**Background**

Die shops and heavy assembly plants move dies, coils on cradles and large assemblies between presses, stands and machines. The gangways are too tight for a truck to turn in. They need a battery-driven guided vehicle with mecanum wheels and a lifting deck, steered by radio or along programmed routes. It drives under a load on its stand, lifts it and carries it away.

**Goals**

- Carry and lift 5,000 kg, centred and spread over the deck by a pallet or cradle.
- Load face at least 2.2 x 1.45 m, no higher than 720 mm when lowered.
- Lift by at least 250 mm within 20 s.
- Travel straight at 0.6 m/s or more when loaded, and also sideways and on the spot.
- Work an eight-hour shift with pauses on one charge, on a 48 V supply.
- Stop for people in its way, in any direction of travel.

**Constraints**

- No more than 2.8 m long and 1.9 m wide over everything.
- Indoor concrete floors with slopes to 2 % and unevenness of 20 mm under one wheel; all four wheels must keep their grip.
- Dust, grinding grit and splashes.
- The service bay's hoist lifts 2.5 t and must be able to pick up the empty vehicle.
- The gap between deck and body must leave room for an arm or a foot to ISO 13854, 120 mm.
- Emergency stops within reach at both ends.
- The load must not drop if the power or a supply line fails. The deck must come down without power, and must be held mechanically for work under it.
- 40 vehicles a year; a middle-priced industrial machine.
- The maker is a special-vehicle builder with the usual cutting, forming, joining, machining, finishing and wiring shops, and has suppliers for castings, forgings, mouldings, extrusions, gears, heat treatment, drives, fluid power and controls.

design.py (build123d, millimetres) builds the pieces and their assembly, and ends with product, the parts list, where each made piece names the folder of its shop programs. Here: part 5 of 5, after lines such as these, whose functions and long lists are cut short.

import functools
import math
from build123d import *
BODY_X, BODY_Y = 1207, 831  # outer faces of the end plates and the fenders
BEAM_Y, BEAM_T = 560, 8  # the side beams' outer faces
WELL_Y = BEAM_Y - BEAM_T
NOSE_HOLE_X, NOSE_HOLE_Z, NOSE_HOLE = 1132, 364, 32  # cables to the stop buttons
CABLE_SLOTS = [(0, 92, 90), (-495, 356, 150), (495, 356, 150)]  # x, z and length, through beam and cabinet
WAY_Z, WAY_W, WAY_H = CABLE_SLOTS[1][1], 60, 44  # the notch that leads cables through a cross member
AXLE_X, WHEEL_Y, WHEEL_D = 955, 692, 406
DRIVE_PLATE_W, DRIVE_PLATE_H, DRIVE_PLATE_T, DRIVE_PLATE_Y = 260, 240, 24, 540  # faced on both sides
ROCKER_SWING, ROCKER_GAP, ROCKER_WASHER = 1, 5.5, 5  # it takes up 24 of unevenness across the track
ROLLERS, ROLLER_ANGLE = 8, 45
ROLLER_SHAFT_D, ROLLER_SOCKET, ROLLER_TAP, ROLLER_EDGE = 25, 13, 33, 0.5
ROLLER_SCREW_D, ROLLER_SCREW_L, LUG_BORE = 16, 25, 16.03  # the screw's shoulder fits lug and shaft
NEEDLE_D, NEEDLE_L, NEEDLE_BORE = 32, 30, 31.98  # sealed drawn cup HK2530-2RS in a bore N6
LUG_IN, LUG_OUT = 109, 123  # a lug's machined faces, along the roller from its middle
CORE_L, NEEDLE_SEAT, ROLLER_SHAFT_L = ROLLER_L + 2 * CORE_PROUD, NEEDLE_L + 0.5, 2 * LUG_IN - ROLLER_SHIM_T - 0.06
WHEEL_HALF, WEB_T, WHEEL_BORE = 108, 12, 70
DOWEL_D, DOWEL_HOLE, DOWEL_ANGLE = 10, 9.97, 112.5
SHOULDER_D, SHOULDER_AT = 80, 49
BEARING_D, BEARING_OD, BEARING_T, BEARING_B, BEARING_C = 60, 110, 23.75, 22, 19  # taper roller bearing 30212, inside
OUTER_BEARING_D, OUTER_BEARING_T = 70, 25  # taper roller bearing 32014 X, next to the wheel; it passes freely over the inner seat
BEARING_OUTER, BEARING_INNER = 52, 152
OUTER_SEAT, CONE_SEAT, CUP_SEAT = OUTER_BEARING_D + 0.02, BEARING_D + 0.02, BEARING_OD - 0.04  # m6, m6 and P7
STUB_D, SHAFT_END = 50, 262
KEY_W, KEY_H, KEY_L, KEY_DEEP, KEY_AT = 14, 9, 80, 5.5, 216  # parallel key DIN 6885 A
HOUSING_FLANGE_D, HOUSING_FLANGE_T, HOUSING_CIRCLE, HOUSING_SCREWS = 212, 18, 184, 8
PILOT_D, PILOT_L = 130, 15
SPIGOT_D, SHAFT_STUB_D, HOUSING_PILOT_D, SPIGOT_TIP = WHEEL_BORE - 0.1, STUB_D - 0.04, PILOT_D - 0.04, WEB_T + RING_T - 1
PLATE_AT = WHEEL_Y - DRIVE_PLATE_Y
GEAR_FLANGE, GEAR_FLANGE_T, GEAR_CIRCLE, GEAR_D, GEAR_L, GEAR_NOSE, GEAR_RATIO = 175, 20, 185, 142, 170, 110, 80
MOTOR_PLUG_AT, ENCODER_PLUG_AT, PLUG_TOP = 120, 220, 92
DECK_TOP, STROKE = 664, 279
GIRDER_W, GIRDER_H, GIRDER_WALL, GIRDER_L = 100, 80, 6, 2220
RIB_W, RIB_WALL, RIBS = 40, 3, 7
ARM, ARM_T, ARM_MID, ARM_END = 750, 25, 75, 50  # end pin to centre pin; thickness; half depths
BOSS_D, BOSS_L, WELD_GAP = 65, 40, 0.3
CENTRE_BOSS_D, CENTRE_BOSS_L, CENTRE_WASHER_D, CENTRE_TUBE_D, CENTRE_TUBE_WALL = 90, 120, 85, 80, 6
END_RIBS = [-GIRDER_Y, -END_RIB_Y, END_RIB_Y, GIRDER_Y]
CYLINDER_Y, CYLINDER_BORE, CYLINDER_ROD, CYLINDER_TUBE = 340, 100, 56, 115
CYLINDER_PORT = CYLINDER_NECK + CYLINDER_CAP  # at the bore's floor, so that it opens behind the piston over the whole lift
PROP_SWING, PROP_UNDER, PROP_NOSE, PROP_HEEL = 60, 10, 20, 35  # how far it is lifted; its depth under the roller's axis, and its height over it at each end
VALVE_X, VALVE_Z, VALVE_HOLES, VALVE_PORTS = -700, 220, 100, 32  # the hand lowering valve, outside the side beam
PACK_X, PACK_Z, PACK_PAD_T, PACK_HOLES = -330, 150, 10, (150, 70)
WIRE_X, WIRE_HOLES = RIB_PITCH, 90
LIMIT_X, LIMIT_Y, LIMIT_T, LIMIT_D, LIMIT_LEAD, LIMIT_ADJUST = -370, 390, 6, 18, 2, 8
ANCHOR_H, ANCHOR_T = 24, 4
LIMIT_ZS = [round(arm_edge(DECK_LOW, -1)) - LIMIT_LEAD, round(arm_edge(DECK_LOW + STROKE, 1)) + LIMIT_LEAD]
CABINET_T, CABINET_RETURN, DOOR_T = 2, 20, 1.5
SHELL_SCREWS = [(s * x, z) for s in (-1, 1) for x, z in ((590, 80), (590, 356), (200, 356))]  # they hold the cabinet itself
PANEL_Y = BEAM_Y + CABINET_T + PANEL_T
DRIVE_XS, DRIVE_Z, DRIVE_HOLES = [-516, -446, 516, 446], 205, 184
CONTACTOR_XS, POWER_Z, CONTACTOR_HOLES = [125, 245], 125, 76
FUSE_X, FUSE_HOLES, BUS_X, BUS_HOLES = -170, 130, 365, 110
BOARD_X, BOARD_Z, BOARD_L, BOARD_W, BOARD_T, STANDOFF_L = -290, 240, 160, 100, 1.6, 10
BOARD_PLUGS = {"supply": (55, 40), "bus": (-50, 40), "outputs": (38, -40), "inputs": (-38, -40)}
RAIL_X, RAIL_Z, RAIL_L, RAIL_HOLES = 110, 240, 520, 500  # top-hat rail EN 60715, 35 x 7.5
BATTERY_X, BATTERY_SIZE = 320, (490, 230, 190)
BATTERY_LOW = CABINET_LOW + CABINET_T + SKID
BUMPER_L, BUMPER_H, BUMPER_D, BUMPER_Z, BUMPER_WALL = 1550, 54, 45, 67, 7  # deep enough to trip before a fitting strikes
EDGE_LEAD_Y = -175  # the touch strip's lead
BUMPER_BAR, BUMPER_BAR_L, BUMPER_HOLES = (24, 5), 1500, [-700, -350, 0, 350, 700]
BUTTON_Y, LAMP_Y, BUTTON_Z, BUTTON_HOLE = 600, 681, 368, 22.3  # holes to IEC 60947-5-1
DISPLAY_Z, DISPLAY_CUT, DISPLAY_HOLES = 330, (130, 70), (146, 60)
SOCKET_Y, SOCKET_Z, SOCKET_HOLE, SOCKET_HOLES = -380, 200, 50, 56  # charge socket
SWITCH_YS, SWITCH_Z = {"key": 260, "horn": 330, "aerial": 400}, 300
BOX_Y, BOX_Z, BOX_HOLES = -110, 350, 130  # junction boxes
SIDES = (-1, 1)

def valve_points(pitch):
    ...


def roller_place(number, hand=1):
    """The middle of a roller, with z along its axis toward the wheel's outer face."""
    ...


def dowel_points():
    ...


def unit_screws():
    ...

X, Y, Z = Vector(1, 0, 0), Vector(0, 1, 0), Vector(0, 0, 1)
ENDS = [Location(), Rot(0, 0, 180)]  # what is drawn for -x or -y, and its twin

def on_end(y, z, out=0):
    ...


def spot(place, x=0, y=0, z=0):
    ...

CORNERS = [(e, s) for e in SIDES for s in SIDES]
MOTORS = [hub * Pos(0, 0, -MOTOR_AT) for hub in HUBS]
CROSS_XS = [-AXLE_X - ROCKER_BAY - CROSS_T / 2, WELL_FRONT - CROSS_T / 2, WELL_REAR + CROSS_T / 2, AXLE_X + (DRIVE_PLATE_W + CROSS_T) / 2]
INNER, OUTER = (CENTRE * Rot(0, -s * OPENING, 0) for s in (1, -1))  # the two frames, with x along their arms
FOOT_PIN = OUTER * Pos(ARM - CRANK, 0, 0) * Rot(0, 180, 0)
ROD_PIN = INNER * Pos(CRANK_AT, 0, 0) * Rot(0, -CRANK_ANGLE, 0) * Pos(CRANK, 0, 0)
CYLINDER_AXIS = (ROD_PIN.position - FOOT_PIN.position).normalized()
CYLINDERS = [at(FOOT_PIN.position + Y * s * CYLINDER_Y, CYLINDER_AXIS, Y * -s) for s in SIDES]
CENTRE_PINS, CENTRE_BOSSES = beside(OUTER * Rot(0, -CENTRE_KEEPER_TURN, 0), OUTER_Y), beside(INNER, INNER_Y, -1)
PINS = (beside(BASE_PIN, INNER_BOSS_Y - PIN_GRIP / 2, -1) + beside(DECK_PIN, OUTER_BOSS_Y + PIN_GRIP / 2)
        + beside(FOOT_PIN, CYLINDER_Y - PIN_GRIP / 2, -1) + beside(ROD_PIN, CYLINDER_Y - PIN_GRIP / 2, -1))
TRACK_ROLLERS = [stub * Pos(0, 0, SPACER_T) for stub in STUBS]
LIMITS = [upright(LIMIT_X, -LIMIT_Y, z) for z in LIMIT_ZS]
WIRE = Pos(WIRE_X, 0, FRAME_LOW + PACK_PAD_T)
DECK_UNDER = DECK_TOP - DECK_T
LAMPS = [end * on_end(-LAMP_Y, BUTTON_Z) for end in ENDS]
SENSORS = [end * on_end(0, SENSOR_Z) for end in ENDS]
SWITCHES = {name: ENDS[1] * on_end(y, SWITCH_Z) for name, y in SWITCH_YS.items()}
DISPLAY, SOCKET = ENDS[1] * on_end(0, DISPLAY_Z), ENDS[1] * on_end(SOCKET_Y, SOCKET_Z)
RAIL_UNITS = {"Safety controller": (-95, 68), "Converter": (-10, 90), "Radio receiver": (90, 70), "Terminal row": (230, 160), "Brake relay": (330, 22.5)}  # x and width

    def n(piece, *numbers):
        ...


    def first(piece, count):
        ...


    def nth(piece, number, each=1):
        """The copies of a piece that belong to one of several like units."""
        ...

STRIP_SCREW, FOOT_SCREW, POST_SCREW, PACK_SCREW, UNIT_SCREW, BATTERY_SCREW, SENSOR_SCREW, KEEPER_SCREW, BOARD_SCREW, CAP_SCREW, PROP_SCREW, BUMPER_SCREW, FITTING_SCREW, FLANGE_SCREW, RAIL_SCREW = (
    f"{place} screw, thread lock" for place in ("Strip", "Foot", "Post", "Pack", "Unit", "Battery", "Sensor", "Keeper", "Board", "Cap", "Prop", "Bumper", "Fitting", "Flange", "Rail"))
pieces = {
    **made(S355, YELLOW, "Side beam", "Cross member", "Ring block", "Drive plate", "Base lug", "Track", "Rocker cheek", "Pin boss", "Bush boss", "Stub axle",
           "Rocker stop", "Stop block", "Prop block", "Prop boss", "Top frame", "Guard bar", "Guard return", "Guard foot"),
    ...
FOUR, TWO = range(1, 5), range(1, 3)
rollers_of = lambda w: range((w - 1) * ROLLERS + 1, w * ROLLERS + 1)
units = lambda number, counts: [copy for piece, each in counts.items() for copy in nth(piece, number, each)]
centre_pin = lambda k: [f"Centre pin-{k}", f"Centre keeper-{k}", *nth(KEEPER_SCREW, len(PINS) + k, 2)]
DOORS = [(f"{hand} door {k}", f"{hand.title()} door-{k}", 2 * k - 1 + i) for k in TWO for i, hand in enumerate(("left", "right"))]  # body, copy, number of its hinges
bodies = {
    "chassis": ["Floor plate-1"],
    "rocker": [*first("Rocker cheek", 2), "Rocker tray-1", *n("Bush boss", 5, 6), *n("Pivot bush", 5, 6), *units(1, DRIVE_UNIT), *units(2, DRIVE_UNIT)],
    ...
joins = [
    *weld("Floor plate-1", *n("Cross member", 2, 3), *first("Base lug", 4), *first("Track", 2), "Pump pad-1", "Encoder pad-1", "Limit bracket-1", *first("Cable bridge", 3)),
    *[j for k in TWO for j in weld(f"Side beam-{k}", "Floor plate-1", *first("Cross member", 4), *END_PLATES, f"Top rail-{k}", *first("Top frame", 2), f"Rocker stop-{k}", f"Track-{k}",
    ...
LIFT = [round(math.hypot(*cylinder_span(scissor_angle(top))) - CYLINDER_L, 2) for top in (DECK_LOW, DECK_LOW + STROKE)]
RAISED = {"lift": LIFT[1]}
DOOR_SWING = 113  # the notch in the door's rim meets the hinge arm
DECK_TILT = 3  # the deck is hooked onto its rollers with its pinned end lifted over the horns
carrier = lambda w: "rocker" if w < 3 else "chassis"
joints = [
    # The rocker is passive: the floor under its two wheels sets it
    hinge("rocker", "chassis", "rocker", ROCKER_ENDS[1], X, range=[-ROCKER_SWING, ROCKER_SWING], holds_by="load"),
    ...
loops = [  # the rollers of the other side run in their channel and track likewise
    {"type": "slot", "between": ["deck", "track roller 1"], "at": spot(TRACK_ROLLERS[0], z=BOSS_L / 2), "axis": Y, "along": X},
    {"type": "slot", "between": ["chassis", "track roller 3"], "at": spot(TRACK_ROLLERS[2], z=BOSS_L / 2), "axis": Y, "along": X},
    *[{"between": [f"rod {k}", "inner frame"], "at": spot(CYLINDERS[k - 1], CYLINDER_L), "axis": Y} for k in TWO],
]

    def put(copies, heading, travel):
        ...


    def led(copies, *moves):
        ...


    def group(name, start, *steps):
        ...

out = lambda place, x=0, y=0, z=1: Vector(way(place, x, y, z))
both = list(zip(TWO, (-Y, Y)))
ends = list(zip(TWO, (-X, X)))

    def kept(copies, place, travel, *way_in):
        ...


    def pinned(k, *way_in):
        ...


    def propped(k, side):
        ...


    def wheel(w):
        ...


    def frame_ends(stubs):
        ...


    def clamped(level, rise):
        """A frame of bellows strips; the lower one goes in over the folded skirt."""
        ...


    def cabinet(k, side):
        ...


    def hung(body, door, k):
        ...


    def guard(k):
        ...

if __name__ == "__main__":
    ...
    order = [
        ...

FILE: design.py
        put(["Hydraulic power pack-1", "Height encoder-1"], Z, 400), put(first(PACK_SCREW, 4) + first(SENSOR_SCREW, 2), Z, 400),
        put("Hand lowering valve-1", Y, 30), put(n(FLANGE_SCREW, *[2 * len(SHELL_SCREWS) + k for k in TWO]), Y, 80),
        put(first("Limit switch", 2), Y, 25), put(n("Limit switch nut", 1, 3), -Y, 25), put(n("Limit switch nut", 2, 4), Y, 45),
        *[group(f"cylinder {k}", units(k, {"Cylinder barrel": 1, "Cylinder rod": 1}), put(n("Pivot bush", 10 + k, 12 + k), side, 45)) for k, side in both],
        group("inner frame", "Inner torque tube-1", put(nth("Cylinder lug", 2, 4), out(ROD_PIN, 1, 0, 0), 60), *[put(f"Inner arm-{k}", side, 10) for k, side in both], put(first("Inner tie tube", 2), Z, 100),
              *[put([f"Bush boss-{k}", f"Centre boss-{k}", f"Stub axle-{k}"], side, CENTRE_BOSS_L + 5) for k, side in both], put("Centre tube-1", Z, 130),
              *[put(copies, side, CENTRE_BOSS_L + 5) for k, side in both for copies in ([f"Pivot bush-{k}", f"Centre bush-{k}"], f"Centre bush-{2 + k}")], *frame_ends((1, 2))),
        *[group(f"outer arm {k}", f"Outer arm-{k}", put(f"Stub axle-{2 + k}", side, 45)) for k, side in both],  # both seams are welded before the torque tube covers the inner one
        group("scissor", "Outer torque tube-1", put(first("Cylinder lug", 4), out(FOOT_PIN, 1, 0, 0), 60), *[put(f"@outer arm {k}", side, 20) for k, side in both], put("Outer tie tube-1", Z, 100),
              *[put([f"Bush boss-{2 + k}", f"Centre eye-{k}"], side, 45) for k, side in both], *[put(f"Pivot bush-{2 + k}", side, 45) for k, side in both], *frame_ends((3, 4)),
              put("@inner frame", out(INNER, 1, 0, 0), 2 * ARM), put(first("Centre washer", 2), Z, 130),
              *[step for k in TWO for step in kept(centre_pin(k), CENTRE_PINS[k - 1], BOSS_L + CENTRE_BOSS_L + 10)],
              *[led(f"@cylinder {k}", out(CYLINDERS[k - 1], 0, 1 if k == 1 else -1, 0) * 130, CYLINDER_AXIS * 600) for k in TWO],
              *[step for k in range(5, 9) for step in pinned(k, out(PINS[k - 1], 1, 0, 0) * 150)]),
        put("@scissor", Z, 450), put(n("Fork shim", 1, 2), Z, 120), *pinned(1), *pinned(2),
        *propped(*both[0]), *propped(*both[1]), *[step for w in FOUR for step in wheel(w)],
        group("deck", "Deck plate-1", put("Deck plate-2", X, 10), put(first("Deck girder", 2), -Z, 10), put(first("Deck rib", RIBS), -Z, 90), put(first("Outrigger", 2 * RIBS), -Z, 90),
              put(first("End rib", 2 * len(END_RIBS)), -Z, 90), *[put(f"Deck end-{k}", side, 10) for k, side in ends], *[put(f"Deck side-{k}", side, 10) for k, side in both],
              put(first("Deck lug", 4) + first("Roller channel", 2) + first("Side hanger", 2) + ["Wire anchor-1"], -Z, 60), put(first("End hanger", 2), -Z, 60)),
        led("@deck", (-X).rotate(Axis.Y, DECK_TILT) * 95, Z * 250) | {"turn": {"at": spot(TRACK_ROLLERS[0]), "axis": Y, "angle": DECK_TILT}},
        *[led(f"Fork shim-{2 + k}", Z * -75, side * 25, Z * 60, X * 120, side * 400) for k, side in both], *pinned(3), *pinned(4),
        {"put": ["Bellows-1"], "in_place": "opened"},  # wrapped round the scissor and shut at its hook-and-loop seam
        *clamped(1, Z * 70), *clamped(2, Z * -45),
        *cabinet(*both[0]), *cabinet(*both[1]),
        group("panel", "Mounting plate-1", put([*first("Servo drive", 4), *first("Main contactor", 2), "Fuse isolator-1", "Distribution block-1", "Top-hat rail-1", *first("Board standoff", 6)], -Y, 15),
              put(first(UNIT_SCREW, len(unit_screws())) + first(RAIL_SCREW, 2) + ["Controller board-1"], -Y, 15), put([f"{name}-1" for name in RAIL_UNITS] + first(BOARD_SCREW, 6), -Y, 15)),
        put("@panel", -Y, 260), put(first("Cabinet washer", 8), -Y, 230), put(first("Cabinet screw", 8), -Y, 230),
        put(first("Battery", 2), Y, 260), put(first(BATTERY_SCREW, 8), Y, 230),
        *[step for k, side in both for step in (put(f"Door post-{k}", side, 40), put(nth(POST_SCREW, k, 2), side, 10))],
        *[step for door in DOORS for step in hung(*door)], *[step for k in FOUR for step in guard(k)],
    ]

    # ---- Cables and hoses
    def lead(d, *corners, finish="black rubber", start="chassis", end="chassis", bend=3.4):
        """Straight runs between corners, bent at so many diameters; the last bend goes with the far end."""
        spots = [Vector(*corner) for corner in corners]
        runs = [(b - a).normalized() for a, b in zip(spots, spots[1:])]
        through = [[start, spots[0], runs[0]]]
        for k, (corner, a, b) in enumerate(zip(spots[1:], runs, runs[1:])):
            reach, body = bend * d * math.tan(math.radians(a.get_angle(b)) / 2), end if k == len(runs) - 2 else start
            through += [[body, corner - a * reach, a], [body, corner + b * reach, b]]
        through.append([end, spots[-1], runs[-1]])
        return {"d": d, "finish": finish, "through": [[body, [round(v, 2) for v in point], [round(v, 4) for v in run]] for body, point, run in through]}

    RED, ORANGE, GREEN, LIGHT = "red rubber", "orange rubber", "green rubber", "grey rubber"
    MAIN_D, TIGHT = 15, 3.05  # the 70 mm2 cables, and the bends of the thick ones
    FACE, LOW_Z = -PANEL_Y, CABLE_SLOTS[0][1]
    STUD_Y, PLUG_Y, PLUG_Z = FACE - 72, FACE - 132, DRIVE_Z + 94
    ROW_X, ROW_TOP, ROW_LOW = RAIL_UNITS["Terminal row"][0], RAIL_Z + 30, RAIL_Z - 30
    POLE_X, POLE_YS, POLE_Z = BATTERY_X - BATTERY_SIZE[0] / 2 + 25, [BEAM_Y + CABINET_T + y for y in (60, 140)], BATTERY_LOW + BATTERY_SIZE[1] + 20
    PLUS_Y, MINUS_Y, FAR_X = *POLE_YS, 2 * BATTERY_X - POLE_X

    def wheel_cables(w):
        (e, s), x, z = CORNERS[w - 1], DRIVE_XS[w - 1], WAY_Z + (-2, 12)[w % 2 == 0]
        plugs = [(14, 17, 95, -WELL_Y + 8, 86, ORANGE, spot(MOTORS[w - 1], 0, PLUG_TOP, -MOTOR_PLUG_AT)), (7, -17, 55, -WELL_Y + 19, 100, GREEN, spot(MOTORS[w - 1], 0, PLUG_TOP - 20, -ENCODER_PLUG_AT))]
        return [lead(d, (x + dx, FACE - deep, PLUG_Z), (x + dx, FACE - deep, z), (e * min(max(abs(x + dx), 447), 522), lane, z), (e * (AXLE_X - off), lane, z), (e * (AXLE_X - off), plug[1], z), (*plug[:2], z), plug,
                     finish=finish, end=carrier(w), bend=TIGHT) for d, dx, deep, lane, off, finish, plug in plugs]

    def end_cables(k, e):
        """From the terminal row to an end's junction box, and from there to what that end carries."""
        box, x, under, z = e * (abs(CROSS_XS[3 * k - 3]) + 25), e * NOSE_HOLE_X, BOX_Z - 35, WAY_Z - 14.5
        trunk = lead(10, (ROW_X + e * 60, FACE - 30, ROW_TOP), (ROW_X + e * 60, FACE - 40, z), (e * 485, FACE - 40, z), (e * 485, -544, z), (e * 836, -544, z), (e * 900, -490, z), (e * 1010, -490, z),
                     (e * 1070, -515, z), (e * 1150, -515, z), (e * 1150, -330, z), (box, -240, z), (box, BOX_Y - 55, z), finish=LIGHT)
        near = [(6, s, spot(ENDS[k - 1] * on_end(-e * s * BUTTON_Y, BUTTON_Z, -46)), 4) for s in SIDES] + [(4, e, spot(LAMPS[k - 1], z=-42), -6)]
        fittings = [lead(d, start, (x, *start[1:]), (x, s * (BEAM_Y + 14), NOSE_HOLE_Z + dz), (x, s * 400, NOSE_HOLE_Z + dz), (box, BOX_Y + s * 110, NOSE_HOLE_Z + dz), (box, BOX_Y + s * 55, NOSE_HOLE_Z + dz), finish=LIGHT)
                    for d, s, start, dz in near]
        sensor, edge = spot(SENSORS[k - 1], 0, 48, -32), spot(ENDS[k - 1] * on_end(EDGE_LEAD_Y, BUMPER_Z, BUMPER_WALL + BUMPER_BAR[1]))
        return [trunk, *fittings, lead(6, sensor, (*sensor[:2], 262), (box, BOX_Y + 40, 285), (box, BOX_Y + 40, under), finish=LIGHT),
                lead(4, edge, (e * 1170, *edge[1:]), (e * 1170, edge[1], 110), (box, BOX_Y + 20, 130 if e < 0 else 290), (box, BOX_Y + 20, under), finish=LIGHT)]

    def to_row(d, number, *corners):
        """A lead from the well, through the low slot, to the underside of the terminal row."""
        x, y, z, post = 12 * number - 24, FACE - 14 - 5 * number, LOW_Z + 9, ROW_X - 70 + 8 * number
        return lead(d, *corners, (x, corners[-1][1], z), (x, y, z), (x, y, 180), (post, y, 180), (post, y, ROW_LOW), finish=LIGHT)

    def arch(d, start, end, y, finish=LIGHT, **more):
        """A lead between two faces that look toward the doors."""
        return lead(d, start, (start[0], y, start[2]), (end[0], y, end[2]), end, finish=finish, **more)

    rail_face = lambda name, dx, dz, deep: (RAIL_UNITS[name][0] + dx, FACE - deep, RAIL_Z + dz)
    board_plug = lambda name: (BOARD_X + BOARD_PLUGS[name][0], FACE - STANDOFF_L - BOARD_T, BOARD_Z + BOARD_PLUGS[name][1])
    control_plug = lambda w, dz: (DRIVE_XS[w - 1], PLUG_Y, DRIVE_Z + 40 + dz)
    supply_plug = lambda w: (DRIVE_XS[w - 1], PLUG_Y, DRIVE_Z - 50)
    rear_box = (CROSS_XS[3] + 25, BOX_Z - 35)
    # 48 V rail: two batteries in parallel, 200 Ah -> isolator with its 200 A fuse -> two contactors in series -> distribution block, all by 70 mm2 for 90 C, which bears 240 A.
    #   Four servo drives, 40 A each and 72 A for 3 s (2 x 10 mm2, fused 50 A); power pack, 65 A (16 mm2, fused 80 A). Travel and lift are interlocked, so 166 A is the most that lasts.
    #   The converter, 6 A (2.5 mm2), is fed ahead of the contactors from the 10 A fuse in the isolator. Charge socket, 50 A (2 x 16 mm2), at a battery's fused charge port.
    # 24 V rail: converter, 10 A -> terminal row. Brakes 4 x 0.7 A, contactor coils 2 x 0.3 A, pump starter 0.5 A, lowering valve 0.9 A, board, safety controller, receiver and sensors 1.5 A.
    # Brake rail, 24 V 2.8 A: terminal row -> the brake relay's two contacts in series -> the drives' brake supply (1.5 mm2). With the relay open the springs set all four brakes, whatever the drives do.
    # Motors and brakes: each on its servo drive's power plug, by the orange cable (3 x 10 + 2 x 0.75 mm2). Motor encoders: on that drive's encoder plug, by the green cable.
    # Key switch: junction box -> trunk cable -> terminal row. Its first contact is the converter's remote on-off: at off the 24 V rail is dead, the contactors are open and the brakes set.
    #   Its second, closed only at reset, goes to the safety controller's monitored reset and the board's key input. Nothing restarts by itself after a stop button or a bumper.
    # Safety controller, inputs by the terminal row: stop buttons and radio stop (two channels), each touch strip, each laser sensor, the contactors' mirror contacts, reset,
    #   the brake relay's feedback, the remote's enabling and override contacts, and the four drives' encoder outputs.
    #   Safe outputs: each contactor's coil, each channel of the brake relay, the drives' safe torque off, the board's rail for pump and valve.
    #   Signal outputs: the sensors' choice of field, and its state to the board. A stop button, the radio stop or either bumper cuts all six safe outputs, whatever the motion.
    #   Only straight travel, with four like wheel speeds, may reach 0.67 m/s; the field of the leading end stops it, and at creep speed the short docking field holds.
    #   Sideways, diagonal and spinning moves run only while the enabling switch is held, with the horn on and at 0.3 m/s at most at any corner; a field at either end stops them.
    #   Overspeed cuts all six outputs. After a reset, with override and enabling switch held, the vehicle backs straight away from a pressed bumper at 0.1 m/s.
    #   Pump and lowering valve have their rail only at standstill, while the enabling switch is held.
    # Lamps, horn, pump starter and lowering valve: the board's outputs. Limit switches and the sensors' warning fields: its inputs.
    # One cable runs from the terminal row from drive to drive and ends at the board: 24 V, safe torque off, encoder outputs, CAN and, from the first drive on, the brake rail. Cables of several cores are drawn as one line
    # Drives, height encoder, batteries, display and radio receiver: CAN from the board. There is no fan.
    cables = [
        *[lead(MAIN_D, (-POLE_X, y, POLE_Z), (-POLE_X, y, POLE_Z + 48), (POLE_X, y, POLE_Z + 48), (POLE_X, y, POLE_Z), finish=finish, bend=TIGHT) for y, finish in zip(POLE_YS, (RED, "black rubber"))],
        lead(MAIN_D, (15 - POLE_X, PLUS_Y, POLE_Z - 10), (-24, PLUS_Y, POLE_Z - 10), (-24, PLUS_Y, LOW_Z - 7), (-24, FACE - 55, LOW_Z - 7), (FUSE_X + 55, FACE - 55, POWER_Z - 15), finish=RED, bend=TIGHT),
        lead(MAIN_D, (POLE_X - 15, MINUS_Y, POLE_Z - 10), (-8, MINUS_Y, POLE_Z - 10), (-8, MINUS_Y, LOW_Z - 7), (-8, STUD_Y - 50, LOW_Z - 7), (BUS_X - 10, STUD_Y - 50, POWER_Z - 20), (BUS_X - 10, STUD_Y, POWER_Z - 20), bend=TIGHT),
        lead(12, (BODY_X - 60, -SOCKET_Y, SOCKET_Z), (1105, -SOCKET_Y, SOCKET_Z), (1105, 535, 260), (1105, 538, 362), (FAR_X - 10, 538, 362), (FAR_X - 10, PLUS_Y, 362), (FAR_X - 10, PLUS_Y, POLE_Z)),
        arch(MAIN_D, (FUSE_X + 38, STUD_Y, POWER_Z + 15), (CONTACTOR_XS[0] - 14, STUD_Y, POWER_Z), STUD_Y - 75, RED),
        arch(MAIN_D, (CONTACTOR_XS[0] + 14, STUD_Y, POWER_Z), (CONTACTOR_XS[1] - 14, STUD_Y, POWER_Z), STUD_Y - 48, RED, bend=TIGHT),
        arch(MAIN_D, (CONTACTOR_XS[1] + 14, STUD_Y, POWER_Z), (BUS_X - 10, STUD_Y, POWER_Z + 30), STUD_Y - 48, RED, bend=TIGHT),
        *[arch(11, (BUS_X + 10, STUD_Y, POWER_Z + dz), supply_plug(w), PLUG_Y - dy, "black rubber") for w, dz, dy in ((4, 0, 40), (3, -18, 55))],
        *[lead(11, (BUS_X + dx, STUD_Y, POWER_Z - 36), (BUS_X + dx, PLUG_Y - dy, POWER_Z - 52), (DRIVE_XS[w - 1], PLUG_Y - dy, POWER_Z - 52), (DRIVE_XS[w - 1], PLUG_Y - dy, DRIVE_Z - 50), supply_plug(w))
          for w, dx, dy in ((2, -10, 40), (1, 10, 53))],
        *[lead(10, (BUS_X - 22, FACE - dy, LOW_Z - 5), (x, FACE - dy, LOW_Z - 7), (x, y - 150, LOW_Z - 7), (x, y, LOW_Z - 22), (PACK_X + 130, y, LOW_Z - 22), (PACK_X + 130, y + 70, 235), (PACK_X + 28, y + 70, 235), finish=finish)
          for x, dy, y, finish in ((8, 45, -255, RED), (23, 30, -225, "black rubber"))],
        *[cable for w in FOUR for cable in wheel_cables(w)],
        *[cable for k, e in zip(TWO, SIDES) for cable in end_cables(k, e)],
        *[lead(4, start, (1140, *start[1:]), (1140, start[1], z), (rear_box[0], y, z), (rear_box[0], y, rear_box[1]), finish=LIGHT)
          for start, y, z in ((spot(SWITCHES["key"], z=-45), BOX_Y - 20, 268), (spot(SWITCHES["horn"], z=-45), BOX_Y - 5, 255))],
        lead(5, spot(DISPLAY, z=-35), (rear_box[0], 0, DISPLAY_Z), (rear_box[0], BOX_Y + 55, DISPLAY_Z), finish=LIGHT),
        lead(5, spot(SWITCHES["aerial"], z=-24), (1125, -SWITCH_YS["aerial"], SWITCH_Z), (1125, -533, 340), (560, -533, 340), (455, -533, 343), (455, FACE - 12, 343), (455, FACE - 12, 305),
             (RAIL_UNITS["Radio receiver"][0], FACE - 12, 305), (RAIL_UNITS["Radio receiver"][0], FACE - 12, RAIL_Z + 45)),
        *[to_row(5, k, spot(LIMITS[k], z=-41), (LIMIT_X, 70 - LIMIT_Y + 20 * k, LIMIT_ZS[k]), (LIMIT_X + 90, 70 - LIMIT_Y + 20 * k, LOW_Z + 9)) for k in range(2)],
        to_row(6, 2, (PACK_X + 19, 0, PACK_Z + 90), (PACK_X + 160, 0, PACK_Z + 90), (PACK_X + 160, -120, LOW_Z + 9)),
        to_row(6, 3, (-FAR_X, MINUS_Y, POLE_Z), (-FAR_X, MINUS_Y, POLE_Z + 30), (-300, MINUS_Y + 40, POLE_Z + 30), (12, MINUS_Y + 40, POLE_Z + 30)),

        to_row(6, 4, spot(WIRE, 0, -68, 38), (WIRE_X, -110, LOW_Z + 9)),
        lead(6, (FAR_X, MINUS_Y, POLE_Z), (FAR_X, MINUS_Y, POLE_Z + 64), (-FAR_X, MINUS_Y - 14, POLE_Z + 64), (-FAR_X, MINUS_Y - 14, POLE_Z), finish=LIGHT),
        arch(6, (FUSE_X + 38, STUD_Y, POWER_Z - 10), rail_face("Converter", -34, -36, 103), FACE - 165, RED),
        arch(6, (BUS_X - 10, STUD_Y, POWER_Z + 8), rail_face("Converter", -11, -36, 103), FACE - 176),
        arch(6, rail_face("Terminal row", 68, 22.5, 38), control_plug(3, 8), PLUG_Y - 58),
        arch(6, rail_face("Terminal row", 44, -22.5, 38), rail_face("Brake relay", -3, -36, 103), FACE - 130),
        arch(5, rail_face("Brake relay", 3, 36, 103), control_plug(3, 0), PLUG_Y - 42),
        arch(6, rail_face("Converter", 34, 36, 103), rail_face("Terminal row", -68, 22.5, 38), FACE - 140),
        arch(4, rail_face("Converter", -34, 36, 103), rail_face("Safety controller", 11, 36, 103), FACE - 125),
        arch(4, rail_face("Converter", 34, -36, 103), rail_face("Radio receiver", -26, -34, 53), FACE - 125),
        arch(8, rail_face("Safety controller", -11, 36, 103), rail_face("Terminal row", -52, 22.5, 38), FACE - 152),
        arch(5, rail_face("Radio receiver", 26, -34, 53), rail_face("Terminal row", -68, -22.5, 38), FACE - 90),
        *[arch(4, rail_face("Terminal row", dx, -22.5, 38), (x, FACE - 60, POWER_Z + 20), FACE - 100) for x, dx in zip(CONTACTOR_XS, (-44, 20))],
        arch(6, board_plug("supply"), rail_face("Terminal row", -36, 22.5, 38), FACE - 164),
        *[arch(8, board_plug(name), rail_face("Terminal row", post, -22.5, 38), FACE - deep) for name, post, deep in (("outputs", -20, 140), ("inputs", -4, 152))],
        arch(6, board_plug("bus"), control_plug(2, 8), PLUG_Y - 28), arch(6, control_plug(2, -8), control_plug(1, -8), PLUG_Y - 25),
        arch(6, control_plug(1, 8), control_plug(4, 8), PLUG_Y - 44), arch(6, control_plug(4, -8), control_plug(3, -8), PLUG_Y - 25),
        *[lead(15, (PACK_X + 80, s * 14, PACK_Z + 20), (-140, s * 14, PACK_Z + 20), (100, s * 130, PACK_Z - 40), (port[0], s * 130, port[2]), port, end=f"barrel {k}", bend=7)
          for k, s in zip(TWO, SIDES) for port in [spot(CYLINDERS[k - 1], CYLINDER_PORT, 0, CYLINDER_TUBE / 2 + 30)]],  # pressure hoses DN6, 400 bar, bent at 100 or more; their end fittings are left out
        *[lead(8, (x, WELL_Y - 10, z), (x, 500 + s * 6, z), (run - 90, 500 + s * 6, 70), (run, 500 + s * 6, 70), (run, 150, 70), (run, s * 14, PACK_Z + 20), (PACK_X - 70, s * 14, PACK_Z + 20), bend=4)
          for s, (x, z) in zip(SIDES, valve_points(VALVE_PORTS)) for run in [PACK_X - 120 + s * 8]],  # hoses DN4, 400 bar, to the hand lowering valve
        lead(1, spot(WIRE, z=85), (WIRE_X, 0, DECK_UNDER - GIRDER_H - ANCHOR_H), finish="steel", end="deck"),  # the height encoder's wire
    ]

    product = {
        "name": "5 t lifting AGV with mecanum wheels",
        "yearly": 40,
        "pieces": pieces, "bodies": bodies, "joins": joins, "joints": joints, "loops": loops,
        "couples": [{"follows": f"rotor {w}", "drive": f"wheel {w}", "ratio": GEAR_RATIO, "between": [f"Gearbox input-{w}", f"Gearbox output-{w}"], "unit": True} for w in FOUR],
        "stops": [*[{"joint": "rocker", "at": s * ROCKER_SWING, "between": ["Rocker cheek-1", f"Stop block-{k}"]} for k, s in zip(TWO, SIDES)],
                  {"joint": "lift", "at": LIFT[0], "between": ["Deck girder-1", "Cross member-2"]},
                  *[{"joint": body, "at": DOOR_SWING, "between": [door, f"Hinge arm-{2 * k}"]} for body, door, k in DOORS],
                  *[{"joint": f"prop {k}", "at": PROP_SWING, "between": [f"Service prop-{k}", f"Prop block-{k}"]} for k in TWO]],
        "bends": [[f"Rocker buffer-{k}", f"Drive plate-{k}"] for k in TWO],
        "slings": [["Bellows-1", "chassis", "deck"]],
        "rolls": {"along": X, "wheels": [[f"wheel {w}", *n("Roller tread", *rollers_of(w))] for w in FOUR]},
        "drives": [*[{"joint": f"wheel {w}", "by": [f"Motor stator-{w}", f"Motor rotor-{w}"], "rated": 360, "peak": 648, "speed": 188, "brake": True} for w in FOUR],
                   # Both cylinders push as one axis: 2 x 78.5 cm2, at 110 bar and at the relief valve's 125 bar. Only the first is named, and its brake is the check valve
                   {"joint": "lift", "by": ["Cylinder barrel-1", "Cylinder rod-1"], "rated": 172000, "peak": 196000, "speed": 8, "brake": True}],
        "tools": [{"on": "Deck plate-1", "at": [0, 0, DECK_TOP], "payload_kg": 5000}],
        "carries": [{"on": first("Deck plate", 2), "newtons": 49000}],
        "tolerances": {
            "Hub housing": {"general": "ISO 2768-mK", "datums": [[HOUSING_FLANGE_D / 2 - 4, 0, -PLATE_AT], [HOUSING_PILOT_D / 2, 0, -PLATE_AT - PILOT_L / 2]],
                            "features": [{"at": [CUP_SEAT / 2, 0, z], "size": "JS7", "position": 0.05, "ra": 1.6} for z in (-BEARING_OUTER - OUTER_BEARING_T / 2, BEARING_C / 2 - BEARING_INNER)]
                            + [{"at": [HOUSING_PILOT_D / 2, 0, -PLATE_AT - PILOT_L / 2], "size": "js7"}]},
            "Drive plate": {"general": "ISO 2768-mK", "datums": [[PILOT_D / 2 + 10, 0, DRIVE_PLATE_T / 2], [PILOT_D / 2, 0, 0]],
                            "features": [{"at": [PILOT_D / 2, 0, 0], "size": "H7"}]},
            "Wheel shaft": {"general": "ISO 2768-mK", "datums": [[SHOULDER_D / 2 - 2, 0, -BEARING_OUTER], [OUTER_SEAT / 2, 0, -BEARING_OUTER - OUTER_BEARING_T / 2]],
                            "features": [{"at": [OUTER_SEAT / 2, 0, -BEARING_OUTER - OUTER_BEARING_T / 2], "size": "js6", "ra": 0.8},
                                         {"at": [CONE_SEAT / 2, 0, BEARING_B / 2 - BEARING_INNER], "size": "js6", "ra": 0.8}, {"at": [SPIGOT_D / 2, 0, 0], "size": "js8"},
                                         {"at": [-SHAFT_STUB_D / 2, 0, -KEY_AT], "size": "js7", "position": 0.03},
                                         *[{"at": [STUB_D / 2 - KEY_DEEP + 2, s * KEY_W / 2, -KEY_AT], "place": 0.025} for s in SIDES]]},
            **{f"{name} wheel half": {"general": "ISO 2768-mK", "datums": [[WHEEL_BORE / 2 + 10, 0, 0], [WHEEL_BORE / 2, 0, WEB_T / 2]],
                                      "features": [{"at": [x + DOWEL_HOLE / 2, y, WEB_T / 2], "size": "JS7", "position": 0.04} for x, y in dowel_points()]
                                      + [feature for k in range(ROLLERS) for lug in [roller_place(k, hand)] for feature in (
                                          {"at": spot(lug, LUG_BORE / 2, 0, (LUG_IN + LUG_OUT) / 2), "size": "H7", "position": 0.1},
                                          {"at": spot(lug, -ROLLER_SHAFT_D / 2, 0, LUG_IN), "place": 0.05})]} for name, hand in (("Left", 1), ("Right", -1))},
            "Roller shaft": {"general": "ISO 2768-mK", "datums": [[ROLLER_SHAFT_D / 2 - 2, 0, ROLLER_SHAFT_L / 2], [ROLLER_SHAFT_D / 2, 0, 0]],
                             "features": [{"at": [ROLLER_SHAFT_D / 2 - 2, 0, -ROLLER_SHAFT_L / 2], "place": 0.04}]},
            "Roller core": {"general": "ISO 2768-mK", "features": [{"at": [NEEDLE_BORE / 2, 0, s * (CORE_L - NEEDLE_L) / 2], "size": "JS6", "ra": 1.6} for s in SIDES]}},
        "cables": cables,
        "order": order,
        "show": [{"move": {"lift": LIFT[0]}, "seconds": 1}, {"move": {"roll": -900}, "seconds": 1.5}, {"move": RAISED, "seconds": 1.5}, {"light": True, "seconds": 0.5},
                 {"move": {"roll": 0}, "seconds": 1.5}, {"move": {"lift": 0}, "seconds": 0.7}],
        "spec": {"size": [None, None, DECK_TOP], "grams": 1700000, "volts": 48, "run_hours": 8},
    }
